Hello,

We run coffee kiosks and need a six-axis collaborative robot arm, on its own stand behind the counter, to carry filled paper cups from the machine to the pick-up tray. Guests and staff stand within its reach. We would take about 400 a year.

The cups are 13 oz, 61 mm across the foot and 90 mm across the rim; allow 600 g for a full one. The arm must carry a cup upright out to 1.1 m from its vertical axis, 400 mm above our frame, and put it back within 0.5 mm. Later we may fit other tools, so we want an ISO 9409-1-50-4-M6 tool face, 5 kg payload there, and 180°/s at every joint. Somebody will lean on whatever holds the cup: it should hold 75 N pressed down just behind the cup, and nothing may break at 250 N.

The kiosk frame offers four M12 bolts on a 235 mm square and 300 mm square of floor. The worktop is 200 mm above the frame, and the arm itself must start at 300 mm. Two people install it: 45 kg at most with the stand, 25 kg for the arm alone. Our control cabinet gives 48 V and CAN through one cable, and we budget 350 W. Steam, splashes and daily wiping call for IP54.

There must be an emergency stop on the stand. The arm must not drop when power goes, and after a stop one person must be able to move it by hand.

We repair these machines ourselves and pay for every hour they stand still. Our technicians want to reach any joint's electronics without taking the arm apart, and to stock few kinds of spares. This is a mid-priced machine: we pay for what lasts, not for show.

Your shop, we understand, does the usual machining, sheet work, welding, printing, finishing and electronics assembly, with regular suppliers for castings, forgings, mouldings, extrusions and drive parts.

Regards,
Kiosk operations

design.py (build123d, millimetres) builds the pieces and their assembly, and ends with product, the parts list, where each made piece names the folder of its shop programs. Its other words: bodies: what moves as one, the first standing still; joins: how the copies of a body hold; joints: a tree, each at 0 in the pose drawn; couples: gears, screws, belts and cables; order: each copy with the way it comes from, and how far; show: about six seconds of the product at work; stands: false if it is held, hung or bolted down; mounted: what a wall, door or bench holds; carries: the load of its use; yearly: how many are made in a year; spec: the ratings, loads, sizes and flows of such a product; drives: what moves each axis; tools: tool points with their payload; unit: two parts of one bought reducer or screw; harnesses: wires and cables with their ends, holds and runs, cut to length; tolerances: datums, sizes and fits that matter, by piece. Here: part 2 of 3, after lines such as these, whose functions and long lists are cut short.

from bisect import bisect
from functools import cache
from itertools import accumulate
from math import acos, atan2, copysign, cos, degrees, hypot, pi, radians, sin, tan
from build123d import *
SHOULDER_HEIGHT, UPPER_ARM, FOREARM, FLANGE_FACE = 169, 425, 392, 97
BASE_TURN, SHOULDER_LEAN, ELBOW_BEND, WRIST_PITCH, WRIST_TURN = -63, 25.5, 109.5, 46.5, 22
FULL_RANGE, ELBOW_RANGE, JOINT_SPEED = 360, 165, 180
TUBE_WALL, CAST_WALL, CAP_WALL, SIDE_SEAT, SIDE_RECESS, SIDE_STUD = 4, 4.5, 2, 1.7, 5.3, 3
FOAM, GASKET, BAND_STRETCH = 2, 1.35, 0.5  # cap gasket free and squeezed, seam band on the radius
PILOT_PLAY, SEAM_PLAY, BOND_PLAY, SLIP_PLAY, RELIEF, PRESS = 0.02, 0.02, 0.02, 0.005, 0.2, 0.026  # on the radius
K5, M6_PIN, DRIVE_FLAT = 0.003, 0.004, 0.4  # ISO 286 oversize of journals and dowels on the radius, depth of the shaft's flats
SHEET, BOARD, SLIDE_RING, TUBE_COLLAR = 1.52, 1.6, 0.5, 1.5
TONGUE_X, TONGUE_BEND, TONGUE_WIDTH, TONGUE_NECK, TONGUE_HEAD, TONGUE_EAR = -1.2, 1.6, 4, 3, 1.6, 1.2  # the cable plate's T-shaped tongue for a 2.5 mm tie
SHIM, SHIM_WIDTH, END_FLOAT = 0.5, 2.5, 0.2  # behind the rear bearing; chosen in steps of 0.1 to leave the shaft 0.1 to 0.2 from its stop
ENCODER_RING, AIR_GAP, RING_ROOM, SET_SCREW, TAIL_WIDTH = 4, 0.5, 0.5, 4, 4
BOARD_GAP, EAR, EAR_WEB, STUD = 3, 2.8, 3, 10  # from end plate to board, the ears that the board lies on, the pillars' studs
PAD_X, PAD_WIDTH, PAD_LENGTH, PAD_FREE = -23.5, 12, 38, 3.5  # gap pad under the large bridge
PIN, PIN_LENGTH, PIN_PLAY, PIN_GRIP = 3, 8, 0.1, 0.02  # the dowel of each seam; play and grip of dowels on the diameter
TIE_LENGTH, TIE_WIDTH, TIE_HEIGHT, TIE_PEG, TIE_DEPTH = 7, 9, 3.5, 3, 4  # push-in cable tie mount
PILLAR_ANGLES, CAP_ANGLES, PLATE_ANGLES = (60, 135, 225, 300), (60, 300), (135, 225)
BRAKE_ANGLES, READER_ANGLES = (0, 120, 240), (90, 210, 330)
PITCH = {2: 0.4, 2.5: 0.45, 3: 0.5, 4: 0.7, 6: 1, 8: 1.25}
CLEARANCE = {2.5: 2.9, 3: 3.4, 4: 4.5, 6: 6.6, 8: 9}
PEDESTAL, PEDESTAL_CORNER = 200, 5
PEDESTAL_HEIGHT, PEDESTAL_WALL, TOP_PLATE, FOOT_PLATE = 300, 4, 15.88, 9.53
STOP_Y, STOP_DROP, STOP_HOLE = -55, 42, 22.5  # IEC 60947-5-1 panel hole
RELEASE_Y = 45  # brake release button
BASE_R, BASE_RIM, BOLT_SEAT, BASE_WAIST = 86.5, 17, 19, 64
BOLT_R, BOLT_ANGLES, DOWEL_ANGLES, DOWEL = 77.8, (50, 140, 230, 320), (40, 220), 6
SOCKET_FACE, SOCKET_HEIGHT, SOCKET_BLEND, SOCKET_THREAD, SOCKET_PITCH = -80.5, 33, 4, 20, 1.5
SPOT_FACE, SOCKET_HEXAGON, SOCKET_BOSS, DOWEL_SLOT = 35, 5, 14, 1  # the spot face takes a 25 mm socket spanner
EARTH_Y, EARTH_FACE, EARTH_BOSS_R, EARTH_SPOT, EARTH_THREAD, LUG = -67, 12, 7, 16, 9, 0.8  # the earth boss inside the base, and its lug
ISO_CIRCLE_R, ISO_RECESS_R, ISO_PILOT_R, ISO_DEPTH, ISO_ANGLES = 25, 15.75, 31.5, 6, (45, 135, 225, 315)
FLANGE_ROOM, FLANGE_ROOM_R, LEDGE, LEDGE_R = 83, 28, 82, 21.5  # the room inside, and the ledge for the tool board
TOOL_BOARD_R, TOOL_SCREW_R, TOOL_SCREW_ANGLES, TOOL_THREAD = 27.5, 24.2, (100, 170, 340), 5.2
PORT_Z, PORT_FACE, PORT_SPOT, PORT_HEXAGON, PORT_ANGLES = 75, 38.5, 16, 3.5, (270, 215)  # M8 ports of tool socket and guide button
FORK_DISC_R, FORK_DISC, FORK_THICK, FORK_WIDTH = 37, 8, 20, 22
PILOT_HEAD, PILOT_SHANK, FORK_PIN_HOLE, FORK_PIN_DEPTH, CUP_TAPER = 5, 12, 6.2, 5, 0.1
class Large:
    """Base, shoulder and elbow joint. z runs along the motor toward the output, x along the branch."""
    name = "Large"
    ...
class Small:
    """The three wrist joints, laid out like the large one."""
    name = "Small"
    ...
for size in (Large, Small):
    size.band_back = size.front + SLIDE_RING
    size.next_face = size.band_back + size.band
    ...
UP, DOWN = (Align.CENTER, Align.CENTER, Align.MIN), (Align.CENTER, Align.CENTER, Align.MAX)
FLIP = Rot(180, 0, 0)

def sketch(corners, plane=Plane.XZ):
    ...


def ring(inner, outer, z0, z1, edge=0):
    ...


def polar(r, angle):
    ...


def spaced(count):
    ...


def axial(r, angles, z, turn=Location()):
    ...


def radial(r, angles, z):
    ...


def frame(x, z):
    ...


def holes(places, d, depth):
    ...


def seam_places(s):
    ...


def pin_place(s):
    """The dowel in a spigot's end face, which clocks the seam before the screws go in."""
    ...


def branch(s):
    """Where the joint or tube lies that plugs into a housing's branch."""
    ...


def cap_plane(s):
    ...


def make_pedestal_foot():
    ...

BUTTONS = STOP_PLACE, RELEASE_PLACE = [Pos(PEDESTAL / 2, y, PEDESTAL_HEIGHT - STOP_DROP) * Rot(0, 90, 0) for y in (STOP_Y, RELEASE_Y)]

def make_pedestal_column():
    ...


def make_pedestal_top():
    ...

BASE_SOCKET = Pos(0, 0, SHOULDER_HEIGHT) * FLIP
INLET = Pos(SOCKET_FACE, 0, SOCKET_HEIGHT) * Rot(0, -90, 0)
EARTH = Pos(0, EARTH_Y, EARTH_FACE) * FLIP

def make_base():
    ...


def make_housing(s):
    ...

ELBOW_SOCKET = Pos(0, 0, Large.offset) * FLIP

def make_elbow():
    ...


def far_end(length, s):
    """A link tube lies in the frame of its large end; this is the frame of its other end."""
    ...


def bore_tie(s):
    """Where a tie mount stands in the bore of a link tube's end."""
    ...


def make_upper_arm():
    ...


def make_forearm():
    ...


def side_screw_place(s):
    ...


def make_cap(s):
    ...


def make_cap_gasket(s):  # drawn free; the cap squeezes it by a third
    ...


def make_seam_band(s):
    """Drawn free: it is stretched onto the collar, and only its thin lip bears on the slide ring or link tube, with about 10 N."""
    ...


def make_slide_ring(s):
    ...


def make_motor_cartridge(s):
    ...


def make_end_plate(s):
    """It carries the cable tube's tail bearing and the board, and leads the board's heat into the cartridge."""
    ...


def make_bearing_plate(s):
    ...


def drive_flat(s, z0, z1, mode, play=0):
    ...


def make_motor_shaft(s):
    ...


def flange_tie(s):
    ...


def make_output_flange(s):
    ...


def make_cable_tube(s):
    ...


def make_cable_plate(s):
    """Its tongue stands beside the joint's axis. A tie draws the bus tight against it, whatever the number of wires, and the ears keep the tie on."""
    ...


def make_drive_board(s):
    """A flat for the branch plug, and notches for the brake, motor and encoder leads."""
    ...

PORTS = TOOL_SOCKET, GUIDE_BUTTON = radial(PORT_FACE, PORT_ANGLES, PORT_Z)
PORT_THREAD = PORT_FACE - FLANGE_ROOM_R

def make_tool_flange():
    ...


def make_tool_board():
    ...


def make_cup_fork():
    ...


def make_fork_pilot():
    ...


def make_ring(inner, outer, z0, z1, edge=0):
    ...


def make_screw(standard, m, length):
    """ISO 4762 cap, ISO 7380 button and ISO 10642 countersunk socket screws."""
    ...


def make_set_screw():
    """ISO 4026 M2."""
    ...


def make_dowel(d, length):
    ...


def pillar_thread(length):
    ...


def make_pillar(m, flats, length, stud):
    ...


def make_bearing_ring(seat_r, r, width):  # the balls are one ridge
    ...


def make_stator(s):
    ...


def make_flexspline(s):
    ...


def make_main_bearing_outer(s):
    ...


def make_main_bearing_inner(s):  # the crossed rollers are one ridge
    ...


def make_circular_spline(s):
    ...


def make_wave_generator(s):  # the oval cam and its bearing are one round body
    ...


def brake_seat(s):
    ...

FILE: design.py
def make_brake(s):
    """Coil body, springs, armature and counter plate, round the friction disc."""
    disc_r = s.brake_circle_r - s.screw
    with BuildPart() as brake:
        revolve(ring(s.hub_r + 3, s.brake_r, s.brake_back, s.barrel_back, 0.3), Axis.Z)
        revolve(ring(s.hub_r, disc_r + 0.5, s.barrel_back - 3.6, s.barrel_back - 1.4), Axis.Z, mode=Mode.SUBTRACT)
        with Locations(*axial(s.brake_circle_r, BRAKE_ANGLES, s.brake_back, FLIP)):
            CounterBoreHole(CLEARANCE[s.screw] / 2, s.screw, brake_seat(s) - s.brake_back)
        holes(axial(s.brake_circle_r, READER_ANGLES, s.brake_back, FLIP), s.screw, 6)
        holes(axial(s.lead_r + 1, [180], s.barrel_back), s.lead_hole + 5, s.barrel_back - s.brake_back)
    return brake.part


def make_brake_disc(s):  # the friction disc floats on its hub; they are one body here
    with BuildPart() as disc:
        revolve(ring(s.hub_r, s.hub_r + 2.5, s.barrel_back - 9, s.barrel_back - 0.6, 0.2), Axis.Z)
        revolve(ring(s.hub_r + 1, s.brake_circle_r - s.screw, s.barrel_back - 3.5, s.barrel_back - 1.5), Axis.Z)
        drive_flat(s, s.barrel_back - 8, s.barrel_back - 0.6, Mode.ADD, PILOT_PLAY)
    return disc.part


def make_encoder_reader(s):
    with BuildPart() as reader:
        revolve(ring(s.hub_r, s.brake_r, s.reader, s.reader + BOARD), Axis.Z)
        with Locations(*axial(s.brake_circle_r, READER_ANGLES, s.reader)):
            Cylinder(s.screw, s.brake_back - s.reader, align=UP)
            Hole(CLEARANCE[s.screw] / 2)
        with Locations((0, 2 - s.brake_r, s.reader)):
            Box(8, 4, 4, align=UP)
        holes(axial(s.lead_r + 1, [180], s.reader + BOARD), s.lead_hole + 5, BOARD)
    return reader.part


def encoder_ring(s, piece):
    """Bore radius and rear face."""
    return {"motor encoder ring": (s.hub_r - 0.5, s.motor_ring), "output encoder ring": (s.tail_r, s.output_ring)}[piece]


def set_screw_places(s, piece):
    bore_r, back = encoder_ring(s, piece)
    return radial(bore_r - SLIP_PLAY + SET_SCREW, [180], back + ENCODER_RING / 2)


def make_encoder_ring(s, piece):
    """The track faces the reader, and the steel hub screens it from the brake. The hub is slid against a feeler gauge and locked by its set screw."""
    bore_r, back = encoder_ring(s, piece)
    with BuildPart() as hub:
        revolve(ring(bore_r, s.encoder_r, back, back + ENCODER_RING, 0.2), Axis.Z)
        holes(radial(s.encoder_r, [180], back + ENCODER_RING / 2), 2, s.encoder_r - bore_r + 1)
    return hub.part


def make_gap_pad():  # drawn free
    with BuildPart() as pad:
        with BuildSketch():
            with Locations((PAD_X, 0)):
                Rectangle(PAD_WIDTH, PAD_LENGTH)
            Circle(Large.brake_r - EAR_WEB, mode=Mode.INTERSECT)
        extrude(amount=PAD_FREE)
    return pad.part


def make_tie_mount():  # the bundle runs along x
    with BuildPart() as mount:
        Box(TIE_LENGTH, TIE_WIDTH, TIE_HEIGHT, align=UP)
        with Locations((0, 0, 1)):
            Box(3, TIE_WIDTH, 1.3, align=UP, mode=Mode.SUBTRACT)
        Cylinder(TIE_PEG / 2 + 0.04, TIE_DEPTH, align=DOWN)  # its fir-tree fins are drawn as they lie in the hole
    return mount.part


def make_panel_socket(thread, behind, flats, hexagon, nose, height):
    with BuildPart() as panel:
        Cylinder(thread / 2, behind, align=DOWN)
        Cylinder(nose / 2, height, align=UP)
        with BuildSketch():
            RegularPolygon(flats / 2, 6, major_radius=False)
        extrude(amount=hexagon)
    return panel.part


PLUG_START, PLUG_END = 7, 74


def make_arm_plug():
    with BuildPart() as plug:
        revolve(sketch([(11.5, PLUG_START), (16, PLUG_START, 1), (16, 28, 1.5), (12.5, 28), (12.5, 36), (13.5, 36), (13.5, 46, 1), (11, 46), (11, 54),
                        (12, 54), (12, 66), (8, PLUG_END), (0, PLUG_END), (0, 16), (11.5, 16)]), Axis.Z)
        with Locations((0, 0, 16)), PolarLocations(17, 12):
            Cylinder(2, 18, mode=Mode.SUBTRACT)
    return plug.part


def make_dust_cap():
    """It hangs by its tether from the socket's neck."""
    hang = Plane((-43, 0, 34), x_dir=(0, 1, 0), z_dir=(1, 0.15, 1))
    with BuildPart() as cap:
        revolve(ring(11.3, 14, 5.6, 6.8), Axis.Z)
        extrude(sketch([(-13, 5.6), (-21, 5.6), (-33, 24), (-32, 25), (-20.2, 6.8), (-13, 6.8)]), 1.5, both=True)
        revolve(hang * sketch([(0, 5), (16, 5, -3), (16, -5), (11.5, -5), (11.5, 2), (0, 2)]), Axis.Z.located(hang.location))
    return cap.part


def make_socket_cap():
    with BuildPart() as cap:
        revolve(sketch([(4, 0), (5, 0), (5, 5, 0.5), (0, 5), (0, 4), (4, 4)]), Axis.Z)
    return cap.part


CLIP_HEIGHT = 5
CLIPS = [Pos(PEDESTAL / 2 - PEDESTAL_WALL, y, PEDESTAL_HEIGHT / 2) * Rot(0, -90, 0) for y in (STOP_Y, RELEASE_Y)]


def make_cable_clip():
    with BuildPart() as clip:
        Box(19, 19, 1.5, align=UP)
        with BuildSketch(Plane.YZ), Locations((0, CLIP_HEIGHT)):
            Circle(4)
            Circle(2.35, mode=Mode.SUBTRACT)
        extrude(amount=4, both=True)
    return clip.part


def make_stop_button():
    with BuildPart() as button:
        revolve(sketch([(0, -35), (10, -35), (10, -14), (11, -14), (11, 0), (14.5, 0), (14.5, 8, 1), (9, 8), (9, 15), (15, 15, -1), (15, 29, -5), (0, 30)]), Axis.Z)
    return button.part


def make_release_button():  # sunk in its guard ring
    with BuildPart() as button:
        revolve(sketch([(0, -35), (10, -35), (10, -14), (11, -14), (11, 0), (14.5, 0), (14.5, 10, 1), (11.5, 10), (11.5, 7), (0, 7)]), Axis.Z)
    return button.part


# ---------------------------------------------------------------- the pose

FOOTING = Pos(0, 0, PEDESTAL_HEIGHT)
SHOULDER = FOOTING * Pos(0, 0, SHOULDER_HEIGHT) * Rot(0, 0, BASE_TURN)
UPPER = SHOULDER * Pos(0, -Large.offset, 0) * Rot(0, SHOULDER_LEAN, 0)
FORE = UPPER * Pos(0, Large.offset, UPPER_ARM) * Rot(0, ELBOW_BEND, 0)
WRIST = FORE * Pos(0, -Small.offset, FOREARM) * Rot(0, WRIST_PITCH, 0)
HAND = WRIST * Pos(0, 0, Small.offset) * Rot(0, 0, 180 + WRIST_TURN)
ELBOW = FORE * frame((0, 0, 1), (0, -1, 0))
HOUSINGS = [SHOULDER * frame((0, -1, 0), (0, 0, -1)), UPPER * frame((0, 0, 1), (0, 1, 0)), UPPER * Pos(0, 0, UPPER_ARM) * frame((0, 0, -1), (0, 1, 0)),
            FORE * Pos(0, 0, FOREARM) * frame((0, 0, -1), (0, -1, 0)), WRIST * frame((0, 1, 0), (0, 0, 1)), HAND * frame((0, 0, -1), (1, 0, 0))]
OUTPUTS = [FOOTING * BASE_SOCKET, HOUSINGS[0] * branch(Large), ELBOW * ELBOW_SOCKET, HOUSINGS[4] * branch(Small), HOUSINGS[5] * branch(Small), HOUSINGS[5]]
# Seams 0 to 5 are the joints; 6 to 9 are the ends of upper arm and forearm.
SEAMS = OUTPUTS + [HOUSINGS[1] * branch(Large), HOUSINGS[2] * branch(Large), ELBOW * branch(Large), HOUSINGS[3] * branch(Small)]
SIZES = [Large] * 3 + [Small] * 3 + [Large] * 3 + [Small]
TIES = [seam * (flange_tie if j < 6 else bore_tie)(s) for j, (seam, s) in enumerate(zip(SEAMS, SIZES))]
TOOL = OUTPUTS[5] * Pos(0, 0, FLANGE_FACE)

AXES = ["base", "shoulder", "elbow", "wrist 1", "wrist 2", "wrist 3"]
LINKS = ["stand", "shoulder link", "upper arm", "forearm", "first wrist link", "second wrist link", "hand"]
HOUSING_LINK = [LINKS[k] for k in (1, 2, 2, 3, 4, 5)]
SEAM_LINK = [LINKS[k] for k in (0, 1, 3, 4, 5, 6, 2, 2, 3, 3)]


@cache
def module(s):
    """Each piece of a joint: what carries it, and its places in the joint's frame."""
    home = [Location()]
    bearings = [Pos(0, 0, s.rear_bearing), Pos(0, 0, s.front_bearing)]
    return {
        **{piece: ("housing", home) for piece in ("housing", "cap", "motor cartridge", "bearing plate", "stator", "wave washer", "bearing shim", "shaft seal", "flexspline",
                                                  "main bearing outer ring", "output seal", "brake", "encoder reader", "end plate")},
        **{piece: ("rotor", home) for piece in ("motor shaft", "rotor", "wave generator", "brake disc", "motor encoder ring")},
        **{piece: ("output", home) for piece in ("output flange", "cable tube", "main bearing inner ring", "circular spline", "nose seal")},
        "bearing outer ring": ("housing", bearings),
        "bearing inner ring": ("rotor", bearings),
        "tail bearing outer ring": ("housing", [Pos(0, 0, s.end_plate - TAIL_WIDTH)]),
        "tail bearing inner ring": ("output", [Pos(0, 0, s.end_plate - TAIL_WIDTH)]),
        "output encoder ring": ("tail", home),
        "motor ring set screw": ("rotor", set_screw_places(s, "motor encoder ring")),
        "output ring set screw": ("tail", set_screw_places(s, "output encoder ring")),
        "reducer dowel": ("housing", axial(s.gear_circle_r, [0], s.gear_pin_back)),
        "gap pad": ("housing", [Pos(0, 0, s.board_z + BOARD_GAP - PAD_FREE)] * (s is Large)),
        "cap gasket": ("housing", [cap_plane(s).offset(-FOAM).location]),
        "drive board": ("housing", [Pos(0, 0, s.board_z) * FLIP]),
        "cable plate": ("housing", [Pos(0, 0, s.cable_plate)]),
        "plate pillar": ("housing", axial(s.pillar_r, PLATE_ANGLES, s.board_top, FLIP)),
        "cap pillar": ("housing", axial(s.pillar_r, CAP_ANGLES, s.board_top, FLIP)),
        "side pillar": ("housing", radial(s.barrel_r, [180], s.cap_screw_z)),
        "reducer screw": ("housing", axial(s.gear_circle_r, spaced(s.gear_screws), s.gear_seat)),
        "brake screw": ("housing", axial(s.brake_circle_r, BRAKE_ANGLES, brake_seat(s), FLIP)),
        "reader screw": ("housing", axial(s.brake_circle_r, READER_ANGLES, s.reader, FLIP)),
        "plate screw": ("housing", axial(s.pillar_r, PLATE_ANGLES, s.cable_plate, FLIP)),
        "crown screw": ("housing", axial(s.pillar_r, CAP_ANGLES, s.cap_seat - CAP_WALL, FLIP)),
        "side screw": ("housing", [side_screw_place(s)]),
        "flange screw": ("output", axial(s.flange_circle_r, spaced(s.flange_screws), s.flange_seat)),
        "O ring": ("output", [Pos(0, 0, s.gear_face + s.groove_depth / 2)]),
        "slide ring": ("output", [Pos(0, 0, s.front)]),
        "seam band": ("seam", [Pos(0, 0, s.band_back)]),
        "seam screw": ("seam", seam_places(s)),
    }


def fitted(s, piece, shape):
    """All copies of a piece, in the joints or seams of its size."""
    carrier, places = module(s)[piece]
    frames = {"output": OUTPUTS, "seam": SEAMS}.get(carrier, HOUSINGS)
    return [joint * place * shape for joint, size in zip(frames, SIZES) if size is s for place in places]


def copies(j, *pieces):
    """The names of those pieces' copies in joint or seam j."""
    s, names = SIZES[j], []
    for piece in pieces:
        count = len(module(s)[piece][1])
        names += [f"{s.name} {piece}-{SIZES[:j].count(s) * count + k + 1}" for k in range(count)]
    return names


def copy(j, piece):
    return copies(j, piece)[0]


def screw_sizes(s):
    return {"reducer screw": ("ISO4762", s.gear_screw, s.gear_screw_length), "flange screw": ("ISO4762", s.gear_screw, s.flange_screw_length),
            "brake screw": ("ISO4762", s.screw, s.brake_screw_length), "reader screw": ("ISO4762", s.screw, 10),
            "plate screw": ("ISO4762", s.screw, 6), "crown screw": ("ISO4762", s.screw, 6),
            "side screw": ("ISO7380", 2.5, 6), "seam screw": ("ISO10642", s.screw, s.seam_screw_length)}


def pillar_sizes(s):
    return {"plate pillar": (s.screw, s.pillar_flats, s.plate_pillar, STUD), "cap pillar": (s.screw, s.pillar_flats, s.cap_pillar, STUD),
            "side pillar": (2.5, 4.5, s.side_pillar, SIDE_STUD)}


def screws(s, piece):
    return fitted(s, piece, make_screw(*screw_sizes(s)[piece]))


def pillars(s, piece):
    return fitted(s, piece, make_pillar(*pillar_sizes(s)[piece]))


def rings(s, piece):
    return fitted(s, piece, make_ring(*{
        "rotor": (s.rotor_seat_r, s.gap_r, s.stack_back, s.stack_front, 0.3),
        "bearing shim": (s.bearing_r - SHIM_WIDTH, s.bearing_r - 0.15, s.shim_back, s.rear_bearing),  # it touches the outer ring only
        "wave washer": (s.washer_seat_r - RELIEF - s.washer_width, s.washer_seat_r - RELIEF, s.washer_seat, s.shim_back)}[piece]))  # a plain ring of its fitted height


def races(s, piece):
    main, tail = s.inner_ring_r, s.tail_r + 1.2
    return fitted(s, piece, make_bearing_ring(*{
        "bearing inner ring": (s.shaft_r, main, s.bearing_width), "bearing outer ring": (s.bearing_r, main + 0.05, s.bearing_width),
        "tail bearing inner ring": (s.tail_r, tail, TAIL_WIDTH), "tail bearing outer ring": (s.tail_bearing_r, tail + 0.05, TAIL_WIDTH)}[piece]))


def encoder_rings(s, piece):
    return fitted(s, piece, make_encoder_ring(s, piece))


def make_lip_seal(shaft_r, seat_r, back, face):
    """Drawn free, with the lip 0.3 into its shaft; it opens toward the grease."""
    z, wall = lambda share: back + (face - back) * share, (seat_r - shaft_r) / 3
    with BuildPart() as seal:
        revolve(sketch([(shaft_r + 0.3, back), (seat_r, back, 0.3), (seat_r, face), (seat_r - wall, face), (seat_r - wall, z(0.7)), (shaft_r + wall, z(0.7)),
                        (shaft_r + wall, face), (shaft_r + 0.3, face), (shaft_r - 0.3, z(0.55))]), Axis.Z)
    return seal.part


def seals(s, piece):
    back, oversize = s.front_bearing + s.bearing_width + 1, 0.1
    return fitted(s, piece, make_lip_seal(*{"shaft seal": (s.shaft_r, s.seal_r + oversize, back, back + s.seal_width),
                                            "nose seal": (s.nose_r, s.nose_seat_r + oversize, s.nose_floor, s.gear_face),
                                            "output seal": (s.race_r, s.race_r + 2.5, s.gear_top - 0.2, s.gear_top - 2.5)}[piece]))


def make_o_ring(s):
    with BuildPart() as o_ring:
        Torus(s.groove_r, s.cord / 2)
    return o_ring.part


if __name__ == "__main__":
    assembly = Compound(children=[
        make_pedestal_foot(),  # Pedestal foot-1
        make_pedestal_column(),  # Pedestal column-1
        FOOTING * Pos(0, 0, -TOP_PLATE) * make_pedestal_top(),  # Pedestal top-1
        STOP_PLACE * make_stop_button(),  # Emergency stop button-1
        RELEASE_PLACE * make_release_button(),  # Brake release button-1
        *[place * make_ring(11, 15, -PEDESTAL_WALL - 6, -PEDESTAL_WALL) for place in BUTTONS],  # Stop button lock ring
        *[place * make_cable_clip() for place in CLIPS],  # Cable clip
        FOOTING * EARTH * Pos(0, 0, LUG) * make_screw("ISO4762", 4, 8),  # Earth screw-1
        FOOTING * make_base(),  # Base-1
        *[FOOTING * place * make_screw("ISO4762", 8, 35) for place in axial(BOLT_R, BOLT_ANGLES, BOLT_SEAT)],  # Base bolt
        *[FOOTING * place * make_dowel(DOWEL, 40) for place in axial(BOLT_R, DOWEL_ANGLES, -14)],  # Base dowel
        FOOTING * INLET * make_panel_socket(SOCKET_THREAD, 12, 25, SOCKET_HEXAGON, 23, 16),  # Base socket-1
        FOOTING * INLET * make_dust_cap(),  # Dust cap-1
        FOOTING * INLET * make_arm_plug(),  # Arm plug-1
        SEAMS[6] * make_upper_arm(),  # Upper arm-1
        ELBOW * make_elbow(),  # Elbow-1
        SEAMS[8] * make_forearm(),  # Forearm-1
        OUTPUTS[5] * make_tool_flange(),  # Tool flange-1
        OUTPUTS[5] * TOOL_SOCKET * make_panel_socket(8, PORT_THREAD, 10, PORT_HEXAGON, 8, PORT_HEXAGON + 4),  # Tool socket-1
        OUTPUTS[5] * TOOL_SOCKET * Pos(0, 0, PORT_HEXAGON) * make_socket_cap(),  # Tool socket cap-1
        OUTPUTS[5] * GUIDE_BUTTON * make_panel_socket(8, PORT_THREAD, 10, PORT_HEXAGON, 6, PORT_HEXAGON + 1),  # Guide button-1
        OUTPUTS[5] * Pos(0, 0, LEDGE) * FLIP * make_tool_board(),  # Tool board-1
        *[OUTPUTS[5] * place * make_screw("ISO4762", 2.5, 6) for place in axial(TOOL_SCREW_R, TOOL_SCREW_ANGLES, LEDGE - BOARD, FLIP)],  # Tool board screw
        *[seam * pin_place(s) * Pos(0, 0, -PIN_LENGTH / 2) * make_dowel(PIN, PIN_LENGTH) for seam, s in zip(SEAMS, SIZES)],  # Seam dowel
        *[place * make_tie_mount() for place in TIES],  # Tie mount
        TOOL * Pos(ISO_CIRCLE_R, 0, -ISO_DEPTH) * make_dowel(DOWEL, 10),  # Tool dowel-1
        TOOL * make_cup_fork(),  # Cup fork-1
        TOOL * make_fork_pilot(),  # Fork pilot-1
        *[TOOL * place * make_screw("ISO7380", 6, 16) for place in axial(ISO_CIRCLE_R, ISO_ANGLES, FORK_DISC)],  # Fork screw
        *fitted(Large, "housing", make_housing(Large)),  # Large housing
        *fitted(Large, "cap", make_cap(Large)),  # Large cap
        *fitted(Large, "cap gasket", make_cap_gasket(Large)),  # Large cap gasket
        *fitted(Large, "seam band", make_seam_band(Large)),  # Large seam band
        *fitted(Large, "slide ring", make_slide_ring(Large)),  # Large slide ring
        *fitted(Large, "motor cartridge", make_motor_cartridge(Large)),  # Large motor cartridge
        *fitted(Large, "bearing plate", make_bearing_plate(Large)),  # Large bearing plate
        *fitted(Large, "end plate", make_end_plate(Large)),  # Large end plate
        *fitted(Large, "gap pad", make_gap_pad()),  # Large gap pad
        *fitted(Large, "motor shaft", make_motor_shaft(Large)),  # Large motor shaft
        *fitted(Large, "output flange", make_output_flange(Large)),  # Large output flange
        *fitted(Large, "cable tube", make_cable_tube(Large)),  # Large cable tube
        *fitted(Large, "cable plate", make_cable_plate(Large)),  # Large cable plate
        *fitted(Large, "drive board", make_drive_board(Large)),  # Large drive board
        *fitted(Large, "stator", make_stator(Large)),  # Large stator
        *fitted(Large, "flexspline", make_flexspline(Large)),  # Large flexspline
        *fitted(Large, "circular spline", make_circular_spline(Large)),  # Large circular spline
        *fitted(Large, "wave generator", make_wave_generator(Large)),  # Large wave generator
        *fitted(Large, "main bearing outer ring", make_main_bearing_outer(Large)),  # Large main bearing outer ring
        *fitted(Large, "main bearing inner ring", make_main_bearing_inner(Large)),  # Large main bearing inner ring
        *fitted(Large, "brake", make_brake(Large)),  # Large brake
        *fitted(Large, "brake disc", make_brake_disc(Large)),  # Large brake disc
        *fitted(Large, "encoder reader", make_encoder_reader(Large)),  # Large encoder reader
        *fitted(Large, "O ring", make_o_ring(Large)),  # Large O ring
        *rings(Large, "rotor"),  # Large rotor
        *races(Large, "bearing inner ring"),  # Large bearing inner ring
        *races(Large, "bearing outer ring"),  # Large bearing outer ring
        *races(Large, "tail bearing inner ring"),  # Large tail bearing inner ring
        *races(Large, "tail bearing outer ring"),  # Large tail bearing outer ring
        *rings(Large, "wave washer"),  # Large wave washer
        *rings(Large, "bearing shim"),  # Large bearing shim
        *seals(Large, "shaft seal"),  # Large shaft seal
        *seals(Large, "nose seal"),  # Large nose seal
        *seals(Large, "output seal"),  # Large output seal
        *encoder_rings(Large, "motor encoder ring"),  # Large motor encoder ring
        *encoder_rings(Large, "output encoder ring"),  # Large output encoder ring
        *fitted(Large, "motor ring set screw", make_set_screw()),  # Large motor ring set screw
        *fitted(Large, "output ring set screw", make_set_screw()),  # Large output ring set screw
        *fitted(Large, "reducer dowel", make_dowel(Large.gear_pin, Large.gear_pin_length)),  # Large reducer dowel
        *pillars(Large, "plate pillar"),  # Large plate pillar
        *pillars(Large, "cap pillar"),  # Large cap pillar
        *pillars(Large, "side pillar"),  # Large side pillar
        *screws(Large, "reducer screw"),  # Large reducer screw
        *screws(Large, "flange screw"),  # Large flange screw
        *screws(Large, "brake screw"),  # Large brake screw
        *screws(Large, "reader screw"),  # Large reader screw
        *screws(Large, "plate screw"),  # Large plate screw
        *screws(Large, "crown screw"),  # Large crown screw
        *screws(Large, "side screw"),  # Large side screw
        *screws(Large, "seam screw"),  # Large seam screw
        *fitted(Small, "housing", make_housing(Small)),  # Small housing
        *fitted(Small, "cap", make_cap(Small)),  # Small cap
        *fitted(Small, "cap gasket", make_cap_gasket(Small)),  # Small cap gasket
        *fitted(Small, "seam band", make_seam_band(Small)),  # Small seam band
        *fitted(Small, "slide ring", make_slide_ring(Small)),  # Small slide ring
        *fitted(Small, "motor cartridge", make_motor_cartridge(Small)),  # Small motor cartridge
        *fitted(Small, "bearing plate", make_bearing_plate(Small)),  # Small bearing plate
        *fitted(Small, "end plate", make_end_plate(Small)),  # Small end plate
        *fitted(Small, "motor shaft", make_motor_shaft(Small)),  # Small motor shaft
        *fitted(Small, "output flange", make_output_flange(Small)),  # Small output flange
        *fitted(Small, "cable tube", make_cable_tube(Small)),  # Small cable tube
        *fitted(Small, "cable plate", make_cable_plate(Small)),  # Small cable plate
        *fitted(Small, "drive board", make_drive_board(Small)),  # Small drive board
        *fitted(Small, "stator", make_stator(Small)),  # Small stator
        *fitted(Small, "flexspline", make_flexspline(Small)),  # Small flexspline
        *fitted(Small, "circular spline", make_circular_spline(Small)),  # Small circular spline
        *fitted(Small, "wave generator", make_wave_generator(Small)),  # Small wave generator
        *fitted(Small, "main bearing outer ring", make_main_bearing_outer(Small)),  # Small main bearing outer ring
        *fitted(Small, "main bearing inner ring", make_main_bearing_inner(Small)),  # Small main bearing inner ring
        *fitted(Small, "brake", make_brake(Small)),  # Small brake
        *fitted(Small, "brake disc", make_brake_disc(Small)),  # Small brake disc
        *fitted(Small, "encoder reader", make_encoder_reader(Small)),  # Small encoder reader
        *fitted(Small, "O ring", make_o_ring(Small)),  # Small O ring
        *rings(Small, "rotor"),  # Small rotor
        *races(Small, "bearing inner ring"),  # Small bearing inner ring
        *races(Small, "bearing outer ring"),  # Small bearing outer ring
        *races(Small, "tail bearing inner ring"),  # Small tail bearing inner ring
        *races(Small, "tail bearing outer ring"),  # Small tail bearing outer ring
        *rings(Small, "wave washer"),  # Small wave washer
        *rings(Small, "bearing shim"),  # Small bearing shim
        *seals(Small, "shaft seal"),  # Small shaft seal
        *seals(Small, "nose seal"),  # Small nose seal
        *seals(Small, "output seal"),  # Small output seal
        *encoder_rings(Small, "motor encoder ring"),  # Small motor encoder ring
        *encoder_rings(Small, "output encoder ring"),  # Small output encoder ring
        *fitted(Small, "motor ring set screw", make_set_screw()),  # Small motor ring set screw
        *fitted(Small, "output ring set screw", make_set_screw()),  # Small output ring set screw
        *fitted(Small, "reducer dowel", make_dowel(Small.gear_pin, Small.gear_pin_length)),  # Small reducer dowel
        *pillars(Small, "plate pillar"),  # Small plate pillar
        *pillars(Small, "cap pillar"),  # Small cap pillar
        *pillars(Small, "side pillar"),  # Small side pillar
        *screws(Small, "reducer screw"),  # Small reducer screw
        *screws(Small, "flange screw"),  # Small flange screw
        *screws(Small, "brake screw"),  # Small brake screw
        *screws(Small, "reader screw"),  # Small reader screw
        *screws(Small, "plate screw"),  # Small plate screw
        *screws(Small, "crown screw"),  # Small crown screw
        *screws(Small, "side screw"),  # Small side screw
        *screws(Small, "seam screw"),  # Small seam screw
    ])


# ---------------------------------------------------------------- the product

def point(place, x=0, y=0, z=0):
    return [round(v, 4) for v in (place * Pos(x, y, z)).position]


def way(place, x=0, y=0, z=0):
    return [round(v, 7) for v in (place * Pos(x, y, z)).position - place.position]


def thread(male, d, z0, z1, at=(0, 0), pitch=None):
    return {"male": male, "d": d, "pitch": pitch or PITCH[d], "from": [*at, z0], "to": [*at, z1]}


def made(name, material, finish):
    return {name: {"folder": name.lower().replace(" ", "_"), "material": material, "finish": finish}}


def bought(name, what, material, finish, grams, **more):
    return {name: {"bought": what, "material": material, "finish": finish, "grams": grams, **more}}


WHITE, GREY, BLACK = "#eceae6 paint", "#4b4f53 paint", "black paint"
CASTING, BAR, STEEL = "aluminium A356", "aluminium 6061-T6", "mild steel S235"  # the foundry solution treats and ages the castings to T6


def hub_ring(s, piece):
    bore_r, back = encoder_ring(s, piece)
    z = back + ENCODER_RING / 2
    return bought(f"{s.name} {piece}", f"magnetic encoder ring on a steel set-screw hub, {2 * bore_r:g} mm bore", "steel", "blackened steel", s.grams["ring"],
                  threads=[{"male": False, "d": 2, "pitch": PITCH[2], "from": [-s.encoder_r, 0, z], "to": [-bore_r, 0, z]}])


def module_pieces(s):
    n, g = s.name, s.grams
    motor = f"frameless servo motor {2 * s.stator_r:g} mm, 48 V {s.watts} W, {s.motor_torque} N m"
    reducer = f"sealed hollow strain wave reducer SHG-{s.gear_size}-{s.ratio - 1} with crossed roller bearing"
    brake = f"spring-applied brake {s.brake_torque} N m, 48 V {s.brake_watts} W"
    tail_bearing = f"thin-section ball bearing {s.tail_bearing}-2Z, {2 * s.tail_r:g}x{2 * s.tail_bearing_r:g}x{TAIL_WIDTH}"
    return {
        **made(f"{n} housing", CASTING, WHITE),
        **made(f"{n} cap", "PC", "#463f44 translucent plastic"),
        **made(f"{n} cap gasket", "foam", "black rubber"),  # closed-cell EPDM, self-adhesive
        **made(f"{n} seam band", "rubber NBR", "black rubber"),
        **made(f"{n} slide ring", "PTFE", "white plastic"),
        **made(f"{n} motor cartridge", BAR, "aluminium"),
        **made(f"{n} bearing plate", BAR, "aluminium"),
        **made(f"{n} end plate", BAR, "aluminium"),
        **made(f"{n} motor shaft", "steel C45", "steel"),
        **made(f"{n} output flange", "aluminium 7075-T6", "aluminium"),
        **made(f"{n} cable tube", BAR, "aluminium"),
        **made(f"{n} cable plate", "aluminium 5052-H32", "aluminium"),
        **made(f"{n} drive board", "FR4", "green plastic"),
        **bought(f"{n} stator", motor, "steel", "copper", g["stator"]),
        **bought(f"{n} rotor", motor, "steel", "blackened steel", g["rotor"]),
        **bought(f"{n} flexspline", reducer, "steel", "steel", g["flexspline"]),
        **bought(f"{n} circular spline", reducer, "steel", "blackened steel", g["spline"]),
        **bought(f"{n} wave generator", reducer, "steel", "steel", g["cam"]),
        **bought(f"{n} main bearing outer ring", reducer, "steel", "steel", g["outer"]),
        **bought(f"{n} main bearing inner ring", reducer, "steel", "steel", g["inner"],
                 threads=[thread(False, s.gear_screw, s.gear_top, s.gear_top - 8, polar(s.flange_circle_r, a)) for a in spaced(s.flange_screws)]),
        **bought(f"{n} output seal", reducer, "rubber NBR", "black rubber", 2),
        **bought(f"{n} shaft seal", f"rotary shaft seal {2 * s.shaft_r:g}x{2 * s.seal_r:g}x{s.seal_width}", "rubber NBR", "black rubber", 2),
        **bought(f"{n} nose seal", f"rotary shaft seal {2 * s.nose_r:g}x{2 * s.nose_seat_r:g}x{s.seal_width}", "rubber NBR", "black rubber", 2),
        **bought(f"{n} wave washer", f"wave spring washer for a {2 * s.washer_seat_r:g} mm bore, {s.washer_solid} solid, {s.washer_free} free, {s.preload} N at {s.washer_fitted} fitted",
                 "spring steel", "blackened steel", 1),
        **bought(f"{n} brake", brake, "steel", "zinc steel", g["brake"],
                 threads=[thread(False, s.screw, s.brake_back, s.brake_back + 6, polar(s.brake_circle_r, a)) for a in READER_ANGLES]),
        **bought(f"{n} brake disc", brake, "steel", "blackened steel", g["hub"]),
        **bought(f"{n} encoder reader", "two-sided absolute magnetic encoder reader, SPI, 3.3 V", "FR4", "blue plastic", 10),
        **hub_ring(s, "motor encoder ring"),
        **hub_ring(s, "output encoder ring"),
        **bought(f"{n} tail bearing inner ring", tail_bearing, "steel", "steel", 1.5),
        **bought(f"{n} tail bearing outer ring", tail_bearing, "steel", "steel", 2),
        f"{n} bearing shim": {"bought": f"precision shim ring {2 * (s.bearing_r - SHIM_WIDTH):g}x{2 * s.bearing_r:g}x{SHIM}, from a set of 0.3 to 0.9", "material": "steel", "finish": "steel"},
        f"{n} motor ring set screw": {"bought": f"ISO4026 M2x{SET_SCREW}"},
        f"{n} output ring set screw": {"bought": f"ISO4026 M2x{SET_SCREW}"},
        f"{n} reducer dowel": {"bought": f"ISO2338 {s.gear_pin}x{s.gear_pin_length}"},
        f"{n} bearing inner ring": {"bought": f"BEARING {s.bearing}"},
        f"{n} bearing outer ring": {"bought": f"BEARING {s.bearing}"},
        f"{n} O ring": {"bought": f"ORING {s.o_ring}x{s.cord}"},
        **{f"{n} {piece}": {"bought": f"{standard} M{m}x{length}"} for piece, (standard, m, length) in screw_sizes(s).items()},
        **{f"{n} {piece}": {"bought": f"hexagon pillar M{m}x{length}, male and female", "material": "brass", "finish": "brass",
                            "threads": [thread(True, m, 0, -stud), thread(False, m, length, length - pillar_thread(length))]}
           for piece, (m, flats, length, stud) in pillar_sizes(s).items()},
    }


def seam_fit(s, place, spigot=False):
    return {"at": point(place, *polar(s.spigot_r if spigot else s.socket_r, 90), s.seam_z), "size": "h7" if spigot else "H7", "ra": 1.6}


def fit(r, z, size, ra=0.8, angle=90, **more):
    return {"at": point(Rot(0, 0, angle), r, 0, z), "size": size, "ra": ra, **more}


def step(r, z, band=0.05):
    return {"at": [0, r, z], "place": band}


def drawing(face, register, *features):
    """Datum A is the seating face, datum B the register."""
    return {"general": "ISO 2768-mK", "datums": [[0, *face], register["at"]], "features": [register, *features]}

def link_tolerances():
    seams = {"Base": [(Large, BASE_SOCKET)], "Elbow": [(Large, ELBOW_SOCKET), (Large, branch(Large))],
             "Upper arm": [(Large, Location(), True), (Large, far_end(UPPER_ARM, Large), True)], "Forearm": [(Large, Location(), True), (Small, far_end(FOREARM, Small), True)]}
    return {
        **{piece: {"general": "ISO 2768-mK", "features": [seam_fit(*seam) for seam in its]} for piece, its in seams.items()},
        "Tool flange": drawing((ISO_CIRCLE_R, FLANGE_FACE), fit(ISO_RECESS_R, FLANGE_FACE - 3, "H7", 1.6), fit(ISO_PILOT_R, FLANGE_FACE - 3, "h8", 1.6),  # ISO 9409-1
                               fit(ISO_CIRCLE_R, FLANGE_FACE - 3, "H7", 1.6, 0, position=0.1), seam_fit(Small, Location())),
        "Fork pilot": drawing((PILOT_SHANK, 0), fit(PILOT_SHANK / 2 + PRESS, 3, "js7", 1.6), fit(ISO_RECESS_R - PILOT_PLAY, -2, "h7", 1.6)),
    }


def module_tolerances(s):
    """The ISO 286 fits of all that lines up or drives the shaft, and the lengths that set the wave washer's height and the seam lip's bend."""
    n, journal, hub = s.name, s.shaft_r + K5, s.hub_r + s.hub_press
    return {
        f"{n} housing": drawing((s.gear_circle_r, s.shoulder), fit(s.gear_r + PILOT_PLAY, s.shoulder + 1.5, "H7", 1.6), seam_fit(s, branch(s)), step(s.r - 1.5, s.front, 0.1)),
        f"{n} motor cartridge": drawing(
            (s.gear_circle_r, s.plate_back), fit(s.plate_seat_r, s.plate_back - 1, "JS6"), fit(s.gear_r, s.shoulder + 1, "h7"), fit(s.bearing_r, s.rear_bearing + 1, "H6", position=0.02),
            fit(s.stator_r + BOND_PLAY, s.stator_back + 8, "H7", 1.6), fit(s.brake_r + PILOT_PLAY, s.reader, "H7", 1.6, PILLAR_ANGLES[0]),
            step(s.washer_seat_r - 1, s.washer_seat), step(s.washer_seat_r + 0.4, s.shaft_stop)),
        f"{n} bearing plate": drawing(
            (s.gear_circle_r, s.plate_back), fit(s.register_r, s.gear_back + 0.6, "h6"), fit(s.plate_seat_r + PRESS, s.plate_back - 1, "js6", position=0.02),
            fit(s.bearing_r, s.front_bearing + 1, "JS6", position=0.025), step(s.bearing_r - 0.6, s.front_bearing + s.bearing_width)),
        f"{n} end plate": drawing((s.brake_r - 2, s.end_plate), fit(s.brake_r, s.end_plate - 1, "h7", 1.6), fit(s.tail_bearing_r + BOND_PLAY, s.end_plate - 2, "H7", 1.6)),
        f"{n} motor shaft": drawing(
            (journal + 0.5, s.front_bearing), fit(journal, s.front_bearing + 1, "js5", 0.4), fit(journal, s.rear_bearing + 1, "js5", 0.4),
            fit(hub, s.cam_back + 2, "js5", 0.4), fit(hub, s.barrel_back - 2, "js5", 0.4), fit(s.rotor_seat_r - BOND_PLAY, s.stator_back + 8, "h6"),
            fit(s.hub_r - 0.5 - SLIP_PLAY, s.motor_ring + 2, "h6"), step(journal + 0.5, s.rear_bearing + s.bearing_width)),
        f"{n} output flange": drawing((s.flange_circle_r, s.gear_face), fit(s.spline_r + PILOT_PLAY, s.gear_face - 0.5, "H7", 1.6), fit(s.spigot_r, s.flange_top - 2, "h7", 1.6),
                                      fit(s.tube_r + 0.5, s.flange_top, "JS6", 1.6), step(s.pin_r, s.flange_top)),
        f"{n} cable tube": drawing((s.tube_r + 1.5, s.flange_hub), fit(s.tube_r + 0.5 + PRESS, s.flange_top, "js6"), fit(s.tail_r - SLIP_PLAY, s.output_ring, "h6")),
    }


def put(names, place, side=1, travel=100):
    return {"put": names, "from": way(place, z=side), "travel": travel}


def module_order(j):
    """Joint j is built aside. Brake and encoder come after the reducer, so that the press backs up the shaft each time and spares its bearings."""
    place, name = HOUSINGS[j], AXES[j]
    front = lambda *pieces: put(copies(j, *pieces), place)
    rear = lambda *pieces: put(copies(j, *pieces), place, -1, 120)
    side = lambda *pieces: put(copies(j, *pieces), place * Rot(0, -90, 0), travel=60)
    under_rim = lambda names: {"put": names, "path": [way(place, z=-5.5), way(place, x=-20), way(place, z=-60)]}
    pad = [rear("gap pad")] * (SIZES[j] is Large)
    inner, outer = copies(j, "bearing inner ring"), copies(j, "bearing outer ring")
    return [
        {"group": f"{name} shaft", "steps": [{"put": copies(j, "motor shaft")}, rear("rotor"), put([inner[0], outer[0]], place, -1), put([inner[1], outer[1]], place)]},
        {"group": f"{name} plate", "steps": [{"put": copies(j, "bearing plate")}, rear("shaft seal")]},
        {"group": f"{name} motor", "steps": [
            {"put": copies(j, "motor cartridge")}, front("reducer dowel"), front("stator"), front("wave washer"), front("bearing shim"),
            put([f"@{name} shaft"], place), put([f"@{name} plate"], place)]},
        {"group": f"{name} output", "steps": [{"put": copies(j, "output flange")}, front("cable tube"), put([SEAM_DOWELS[j], TIE_MOUNTS[j]], place), rear("nose seal"), rear("O ring")]},
        {"group": f"{name} end", "steps": [{"put": copies(j, "end plate")}, front("tail bearing inner ring", "tail bearing outer ring"), *pad]},
        {"group": f"{name} joint", "steps": [
            {"put": copies(j, "housing")}, put(copies(j, "cap gasket"), place, -1), put([f"@{name} motor"], place, travel=130),
            # Flange sealant closes the face between flexspline and bearing plate; it is not listed
            front("flexspline", "main bearing outer ring", "main bearing inner ring", "output seal", "circular spline", "wave generator"), front("reducer screw"),
            rear("brake", "brake disc"), rear("brake screw"), rear("motor encoder ring"), rear("encoder reader"), rear("reader screw"), side("motor ring set screw"),
            put([f"@{name} output"], place, travel=130), front("flange screw"), rear("output encoder ring"), side("output ring set screw"),
            under_rim([f"@{name} end"]), under_rim(copies(j, "drive board")), rear("plate pillar", "cap pillar"),
            rear("cable plate"), rear("plate screw"), side("side pillar")]},
    ]


def tube_order(name, *seams):
    """A link tube gets its dowels and tie mounts aside."""
    steps = [step for j in seams for step in (put([SEAM_DOWELS[j]], SEAMS[j]), {"put": [TIE_MOUNTS[j]], "path": [way(TIES[j], z=10), way(SEAMS[j], z=30)]})]
    return {"group": f"{name.lower()} tube", "steps": [{"put": [f"{name}-1"]}, *steps]}


def seam_order(j):
    """The band is stretched over the radial screws."""
    return [*(put([name], SEAMS[j] * place, travel=20) for name, place in zip(copies(j, "seam screw"), seam_places(SIZES[j]))),
            {"put": copies(j, "seam band"), "in_place": "opened"}]


def cap_order(j):
    return [put(copies(j, "cap"), HOUSINGS[j], -1), put(copies(j, "crown screw"), HOUSINGS[j], -1, 30), put(copies(j, "side screw"), HOUSINGS[j] * Rot(0, -90, 0), travel=20)]


def module_joins(j):
    pairs = [("stator", "motor cartridge", "glue"), ("rotor", "motor shaft", "glue"), ("wave generator", "motor shaft", "press"), ("brake disc", "motor shaft", "press"),
             ("bearing inner ring", "motor shaft", "press"), ("bearing plate", "motor cartridge", "press"), ("reducer dowel", "motor cartridge", "press"),
             ("cable tube", "output flange", "press"), ("shaft seal", "bearing plate", "press"), ("tail bearing outer ring", "end plate", "glue"),
             ("gap pad", "end plate", "glue"), ("cap gasket", "housing", "glue")]
    return [[name, copy(j, b), how] for a, b, how in pairs for name in copies(j, a)]


def bodies():
    links = {link: [] for link in LINKS} | {f"{axis} rotor": [] for axis in AXES}
    for j, s in enumerate(SIZES):
        carriers = {"seam": SEAM_LINK[j]} | ({"output": SEAM_LINK[j], "tail": SEAM_LINK[j], "housing": HOUSING_LINK[j], "rotor": f"{AXES[j]} rotor"} if j < 6 else {})
        for piece, (carrier, places) in module(s).items():
            if carrier in carriers:
                links[carriers[carrier]] += copies(j, piece)
        links[SEAM_LINK[j]] += [SEAM_DOWELS[j], TIE_MOUNTS[j]]
    links["upper arm"] += ["Upper arm-1"]
    links["forearm"] += ["Elbow-1", "Forearm-1"]
    links["hand"] += ["Tool flange-1", "Tool socket-1", "Tool socket cap-1", "Guide button-1", "Tool board-1", *TOOL_BOARD_SCREWS, "Tool dowel-1", "Cup fork-1", "Fork pilot-1", *FORK_SCREWS]
    return links


FORK_SCREWS, TOOL_BOARD_SCREWS, SEAM_DOWELS, TIE_MOUNTS = (
    [f"{name}-{k + 1}" for k in range(len(places))] for name, places in (("Fork screw", ISO_ANGLES), ("Tool board screw", TOOL_SCREW_ANGLES), ("Seam dowel", SEAMS), ("Tie mount", TIES)))
SPIGOTS = [*(copy(j, "output flange") for j in range(6)), "Upper arm-1", "Upper arm-1", "Forearm-1", "Forearm-1"]
PITCH_AXIS = way(SHOULDER, y=1)
JOINT_AXES = [[0, 0, 1], PITCH_AXIS, PITCH_AXIS, PITCH_AXIS, way(HOUSINGS[4], z=-1), way(HOUSINGS[5], z=1)]
POSE = [BASE_TURN, SHOULDER_LEAN, ELBOW_BEND, WRIST_PITCH, -WRIST_TURN, 0]
LIMITS = [ELBOW_RANGE if axis == "elbow" else FULL_RANGE for axis in AXES]
RANGES = [[-limit - angle, limit - angle] for limit, angle in zip(LIMITS, POSE)]

# Rails. The control box gives 48 V three ways, which are chained from board to board with GND and the CAN pair:
#   +48V, behind a blocking diode and the contactor, for the bridges. It is fused at 15 A and bears 30 A for seconds, on XT30 as far as the elbow.
#     The elbow's board has a 6.3 A fuse ahead of the wrists' Nano-Fit. The motion planner shares these 720 W among the joints.
#   AUX, always on and fused at 2 A, for the processors and the tool board.
#   SAFE, behind both contacts of the safety relay and fused at 2 A, for the brake coils and the gate drivers.
# The box's braking resistor lies on the arm's side of the contactor. It holds +48V under 52 V, and empties that rail when the contactor opens.
# The stop button gives a category 1 stop: the drives slow the arm, and after 0.5 s the safety relay drops SAFE and the contactor.
# SAFE and +48V are the stop's two channels, on plugs of their own. On each board either one alone ends the torque and shuts the brake, without the processor.
#   Each board reads both back, and its brake's switches; a channel that stays up at a stop, or in the box's test of one after the other, bars the next start.
# So no brake lifts unless its motor can carry the arm. While the release button or the guide button is held, and the stop is reset, the box gives both channels:
#   the drives take up the weight, then lift the brakes, and follow a push at 250 mm/s at most.
# On each board: J1 and J6 through the joint's cable tube, J2 and J7 through its branch, J3 motor, J4 brake, J5 encoder reader, J8 the fused outlet.
PHASE_WIRE, PHASE_AMPS = {Large: "AWG16", Small: "AWG22"}, {Large: 11, Small: 2.2}
# Size and end of the power wires, and the pins of GND's; +48V's are each one higher. Thin wires bear more twist, so through the joints each pole is split:
# three AWG22 between two splices, or two AWG24 with a Nano-Fit contact each. On the axis alone, from the tongue to the tube's mouth,
# a full turn asks 2,630 of AWG22's 2,990 degrees a metre, and 3,280 of AWG24's 3,440; the loop beyond takes a share as well.
FIXED_POWER, TWISTING_POWER = ("AWG16", "power", (1,)), {Large: ("AWG22", "splice", (1, 1, 1)), Small: ("AWG24", "power", (1, 3))}
SPLICE, SPLICE_BEHIND, STUBS = (19, 9, -57), 14, (25, 74)  # the splices under the cap and behind the flange's tie, and the lengths from them to their plugs
BUNDLES = [4.7, 4.7, 4, 4, 4, 3, 4.8, 4.8, 4, 4]  # across the sleeved bus at each seam
# Free lengths of motor, brake and encoder lead; of the bus from power and data plug to the cable plate, and from there to the flange's tie;
# and from the last tie to the next power and data plug, which are plugged and unplugged with the seam drawn 45 mm apart
LEADS, BUS, TAILS = {Large: (95, 55, 45), Small: (80, 50, 45)}, {Large: (29, 36, 216), Small: (26, 30, 160)}, {Large: (88, 92), Small: (66, 70)}
UPPER_ARM_BUS, ELBOW_BUS, FOREARM_BUS, TOOL_BUS, TOOL_LEADS = 295, 160, 290, 56, (32, 19)
INLET_LEADS, ARM_CABLE, BUTTON_CABLE = (19, 55, 60, 95), 435, (165, 175)
INLINE = {"power": (5, -8, 38), "data": (10, 14, 30)}  # the plug pairs in the base


def plug(j, reference, **more):
    return {"board": copy(j, "drive board"), "ref": reference, **more}


def leads(name, place, at, out, row, pitch):
    return {"on": name, "by": "lead", "at": point(place, *at), "out": way(place, *out), "row": way(place, *row), "pitch": pitch}


def lead_harness(name, after, unit, board, run, wires):
    return {"name": name, "after": after, "ends": {"unit": unit, "board": board}, "runs": [["unit", *run, "board"]],
            "wires": [[net, f"unit.{k + 1}", f"board.{k + 1}", kind, amps] for k, (net, kind, amps) in enumerate(wires)]}


def joint_leads(j):
    s, place = SIZES[j], HOUSINGS[j]
    notch, (arch, tall) = s.notch_r + 2.5, (-25, 24) if s is Large else (-19, 19)

    def harness(name, piece, end, length, points, reference, wires):
        return lead_harness(f"{AXES[j]} {name}", copy(j, "drive board"), leads(copy(j, piece), place, *end), plug(j, reference, fitted_in_place=name == "motor"),
                            [length, *(point(place, *p) for p in points)], wires)

    return [
        harness("motor", "stator", ((-s.lead_r, 0, s.stator_back), (0, 0, -1), (0, 1, 0), s.lead_hole / 3.8), LEADS[s][0],
                [(-s.lead_r, 0, s.barrel_back - 2), (-notch, 0, s.board_z), (3 - notch, 0, s.board_top - 0.6 * tall), (arch, 0, s.board_top - tall)], "J3",
                [(f"PH{phase}", f"{PHASE_WIRE[s]} PTFE {colour}", PHASE_AMPS[s]) for phase, colour in zip("ABC", ("red", "white", "black"))]),
        harness("brake", "brake", ((0, s.brake_r, s.brake_back + 3), (0, 1, 0), (1, 0, 0), 1), LEADS[s][1],
                [(0, notch, s.board_z + 6), (0, notch, s.board_top - 8), (0, notch - 4, s.board_top - 13)], "J4",
                [(net, f"AWG26 PTFE {colour}", round(s.brake_watts / 48, 2)) for net, colour in (("SAFE", "orange"), ("BRAKE", "blue"))]),
        harness("encoder", "encoder reader", ((0, -s.brake_r, s.reader + 2.5), (0, -1, 0), (1, 0, 0), 1), LEADS[s][2],
                [(0, -notch, s.board_z + 2), (0, -notch, s.board_top - 7), (0, 4 - notch, s.board_top - 12)], "J5",
                [(net, f"AWG28 PTFE {colour}", 0.05) for net, colour in zip(("+3V3", "GND", "SCK", "MISO", "CS_MOTOR", "CS_OUTPUT"), ("red", "black", "yellow", "green", "white", "grey"))]),
    ]


def cores(s, power):
    """Net, plug, pin, kind and amps. The fine-stranded wires lie loose, and only CAN is twisted, as a pair of its own. Its pins keep AUX and SAFE apart."""
    (size, end, pins), thin = power, "AWG24 PTFE flex"
    return [*((net, end, pin + k, f"{size} PTFE flex {colour}", s.bus_amps / len(pins)) for k, (net, colour) in enumerate((("GND", "black"), ("+48V", "red"))) for pin in pins),
            ("AUX", "data", 1, f"{thin} brown", 0.5), ("CANH", "data", 2, f"{thin} twisted pair yellow", 0.05),
            ("CANL", "data", 3, f"{thin} twisted pair green", 0.05), ("SAFE", "data", 4, f"{thin} orange", 0.8)]


def bus_wires(s, power, plus="+48V"):
    return [[plus if net == "+48V" else net, f"{end}.{pin}", f"next {end}.{pin}", kind, amps] for net, end, pin, kind, amps in cores(s, power)]


def tie(j, side=1):
    return {"tie": TIE_MOUNTS[j], "at": point(TIES[j], z=TIE_HEIGHT + BUNDLES[j] / 2), "along": way(TIES[j], side)}


def tails(s, hold, which):
    return [[hold, length, which + end] for end, length in zip(("power", "data"), TAILS[s])]


def inline(end, side):
    x, y, z = INLINE[end]
    return {"by": {"power": "XT30", "data": "Micro-Fit 2x2"}[end], "at": point(FOOTING, x, y, z), "out": [side, 0, 0], "row": [0, 1, 0]}


def splices(j):
    """Outside the two ties, each pole's three wires are welded under shrink tube to the AWG16 stub of an XT30."""
    return {"splice": {"by": "splice", "body": HOUSING_LINK[j], "at": point(HOUSINGS[j], *SPLICE), "along": way(HOUSINGS[j], y=-1)},
            "next splice": {"by": "splice", "body": SEAM_LINK[j], "at": point(TIES[j], -SPLICE_BEHIND, z=TIE_HEIGHT + BUNDLES[j] / 2), "along": way(TIES[j], -1)}}


def joint_bus(j):
    """Its plugs pass the large cable tube; in a wrist the crimped contacts are threaded, and then pushed into their housings.
    It twists between the ties on cable plate and output flange, in a loose braid that keeps it off the tube.
    Both ties bite on a wrap of silicone tape, and are closed with the joint in the middle of its range."""
    s, place, out = SIZES[j], HOUSINGS[j], OUTPUTS[j]
    (to_power, to_data, twisted), wire = BUS[s], Large if j < 2 else Small
    ends = {end: plug(j, reference, fitted_in_place=s is Small) for end, reference in (("power", "J8" if j == 2 else "J1"), ("data", "J6"))}
    holds = {"plate": {"tie": copy(j, "cable plate"), "at": point(place, TONGUE_X + BUNDLES[j] / 2, z=s.anchor), "along": way(place, z=1)}, "tie": tie(j, -1)}
    loop = [point(out, *polar(share * s.tie_r, angle), s.flange_hub + rise) for share, angle, rise in ((0.3, 0, 7), (0.7, 25, 7), (1, 55, 2))]
    runs = [["power", *(STUBS[0], "splice") * (wire is Large), to_power, "plate"], ["data", to_data, "plate"],
            {"via": ["plate", twisted, point(place, z=s.output_ring), point(place, z=s.gear_face), *loop, "tie"], "cover": "braid"}]
    wires, last = bus_wires(wire, TWISTING_POWER[wire], "WRIST>+48V" if j == 2 else "+48V"), "tie"
    if j == 0:
        ends |= {f"next {end}": inline(end, 1) | {"mates": f"inlet.{end}"} for end in INLINE}
    elif j < 5:
        ends |= {f"next {end}": plug(0 if j == 1 else j + 1, reference) for end, reference in (("power", "J2"), ("data", "J7"))}
    if j == 2:
        holds |= {"forearm": tie(8), "wrist": tie(9, -1)}
        runs.append({"via": ["tie", ELBOW_BUS, point(ELBOW, 20, 0, 10), "forearm", FOREARM_BUS, "wrist"], "cover": "sleeve"})
        last = "wrist"
    if j == 5:
        ends["tool"] = {"board": "Tool board-1", "ref": "J1"}
        runs.append(["tie", TOOL_BUS, "tool"])
        thin = {net: [f"{end}.{pin}", kind] for net, end, pin, kind, _ in cores(s, TWISTING_POWER[s])}
        wires = [[net, thin[net][0], f"tool.{k + 1}", thin[net][1], amps] for k, (net, amps) in enumerate((("AUX", 0.4), ("GND", 0.4), ("CANH", 0.05), ("CANL", 0.05)))]
    elif wire is Large:
        ends |= splices(j)
        runs += [["tie", SPLICE_BEHIND - 1, "next splice", STUBS[1], "next power"], tails(Large, "tie", "next ")[1]]
        wires += [[net, f"{side}power.{pin}", f"{side}splice.{pin}", kind, amps] for side in ("", "next ") for net, _, pin, kind, amps in cores(Large, FIXED_POWER)[:2]]
    else:
        runs += tails(Small, last, "next ")
    return {"name": f"{AXES[j]} bus", "after": copy(j, "plate screw"), "ends": ends, "holds": holds, "runs": runs, "wires": wires}


def button_cable(name, button, k):
    place, net = BUTTONS[k], name.upper()
    return {"name": f"{name} cable", "after": f"Cable clip-{k + 1}",
            "ends": {"button": {"on": button, "by": "lead", "at": point(place, z=-35), "out": [-1, 0, 0]}, "box": {"by": "open", "at": [20, place.position.Y / 2, 3], "out": [0, 0, 1]}},
            "holds": {"clip": {"by": f"Cable clip-{k + 1}", "at": point(CLIPS[k], z=CLIP_HEIGHT), "along": [0, 0, -1]}},
            "runs": [["button", BUTTON_CABLE[0], [45, place.position.Y, 225], "clip", BUTTON_CABLE[1], "box"]],
            "cables": [{"kind": "4x0.34 cable", "d": 4.8, "from": "button", "to": "box",
                        "cores": [[net + end, str(i + 1), str(i + 1), colour, 0.1] for i, (end, colour) in enumerate(zip(("1_IN", "1_OUT", "2_IN", "2_OUT"), ("brown", "white", "blue", "black")))]}]}


def harnesses():
    inlet, socket_port, button_port = FOOTING * INLET, OUTPUTS[5] * TOOL_SOCKET, OUTPUTS[5] * GUIDE_BUTTON
    socket_pins = {"GND": "1", "PE": "2", "+48V": "3", "AUX": "A", "CANH": "B", "CANL": "C", "SAFE": "D"}  # the M23 power insert: 2 is the leading earth contact, 4 stays free
    tool_wires = zip(("AI0", "AI1", "DI1", "DI0", "TOOL", "DO1", "DO0", "GND"), ("white", "brown", "green", "yellow", "grey", "pink", "blue", "red"), (0.01,) * 4 + (0.6, 0.15, 0.15, 0.6))
    return [
        *(harness for j in range(6) for harness in (*joint_leads(j), joint_bus(j))),
        {"name": "upper arm bus", "after": TIE_MOUNTS[7],
         "ends": {"power": plug(1, "J2"), "data": plug(1, "J7"), "next power": plug(2, "J2"), "next data": plug(2, "J7")}, "holds": {"shoulder": tie(6), "elbow": tie(7, -1)},
         "runs": [*(run[::-1] for run in tails(Large, "shoulder", "")), {"via": ["shoulder", UPPER_ARM_BUS, "elbow"], "cover": "sleeve"}, *tails(Large, "elbow", "next ")],
         "wires": bus_wires(Large, FIXED_POWER)},
        {"name": "inlet", "after": "Earth screw-1",
         "ends": {"socket": leads("Base socket-1", inlet, (0, 0, -12), (0, 0, -1), (0, 1, 0), 2.1), **{end: inline(end, -1) | {"mates": f"base bus.next {end}"} for end in INLINE},
                  "earth": {"on": "Earth screw-1", "by": "ring M4", "at": point(FOOTING * EARTH), "out": [0, 1, 0], "row": [0, 0, -1]}},
         "holds": {"fork": {"at": point(inlet, z=-30), "along": [1, 0, 0]}},
         "runs": [["socket", INLET_LEADS[0], "fork"], *(["fork", length, end] for end, length in zip((*INLINE, "earth"), INLET_LEADS[1:]))],
         "wires": [*([net, f"socket.{socket_pins[net]}", f"{end}.{pin}", kind, amps] for net, end, pin, kind, amps in cores(Large, FIXED_POWER)),
                   ["PE", f"socket.{socket_pins['PE']}", "earth.1", "AWG16 PTFE green-yellow"]]},
        lead_harness("tool socket", "Tool socket-1", leads("Tool socket-1", socket_port, (0, 0, -PORT_THREAD), (0, 0, -1), (0, 1, 0), 0.9),
                     {"board": "Tool board-1", "ref": "J2", "fitted_in_place": True}, TOOL_LEADS[:1], [(net, f"AWG26 PTFE {colour}", amps) for net, colour, amps in tool_wires]),
        lead_harness("guide button", "Guide button-1", leads("Guide button-1", button_port, (0, 0, -PORT_THREAD), (0, 0, -1), (0, 1, 0), 1),
                     {"board": "Tool board-1", "ref": "J3"}, TOOL_LEADS[1:], [("BUTTON", "AWG28 PTFE white", 0.01), ("GND", "AWG28 PTFE black", 0.01)]),
        {"name": "arm cable",
         "ends": {"plug": {"on": "Base socket-1", "drawn": "Arm plug-1", "by": "M23 8", "at": point(inlet, z=PLUG_END), "out": way(inlet, z=1)},
                  "box": {"by": "open", "at": [-150, -80, 6], "out": [0, 0, 1]}},
         "runs": [["plug", ARM_CABLE, [-190, 5, 305], [-140, 20, 232], [-114, -48, 186], [-135, -80, 100], "box"]],
         "cables": [{"kind": "7x0.25 screened black hybrid cable, twisted pairs", "d": 10, "from": "plug", "to": "box",
                     "cores": [[net, socket_pins[net], socket_pins[net], colour, amps] for net, colour, amps in (
                         ("GND", "black 2.5 mm2", Large.bus_amps), ("+48V", "red 2.5 mm2", Large.bus_amps), ("PE", "green-yellow 2.5 mm2", 0),
                         ("AUX", "brown", 0.5), ("SAFE", "orange", 0.8), ("CANH", "yellow", 0.05), ("CANL", "green", 0.05))]}]},
        button_cable("stop", "Emergency stop button-1", 0),
        button_cable("release", "Brake release button-1", 1),
    ]


def level(base, out, up, seconds):
    (z1, r1), (z2, r2) = polar(UPPER_ARM, SHOULDER_LEAN), polar(FOREARM, SHOULDER_LEAN + ELBOW_BEND)
    r, z = r1 + r2 + out, z1 + z2 + up
    elbow = acos((r * r + z * z - UPPER_ARM ** 2 - FOREARM ** 2) / (2 * UPPER_ARM * FOREARM))
    shoulder = atan2(r, z) - atan2(FOREARM * sin(elbow), UPPER_ARM + FOREARM * cos(elbow))
    angles = [BASE_TURN + base, degrees(shoulder), degrees(elbow), 180 - degrees(shoulder + elbow), 0]
    return {"move": {axis: round(angle - drawn, 1) for axis, angle, drawn in zip(AXES, angles, POSE)}, "seconds": seconds}


product = {
    "name": "Six-axis collaborative robot arm for serving coffee",
    "yearly": 400,
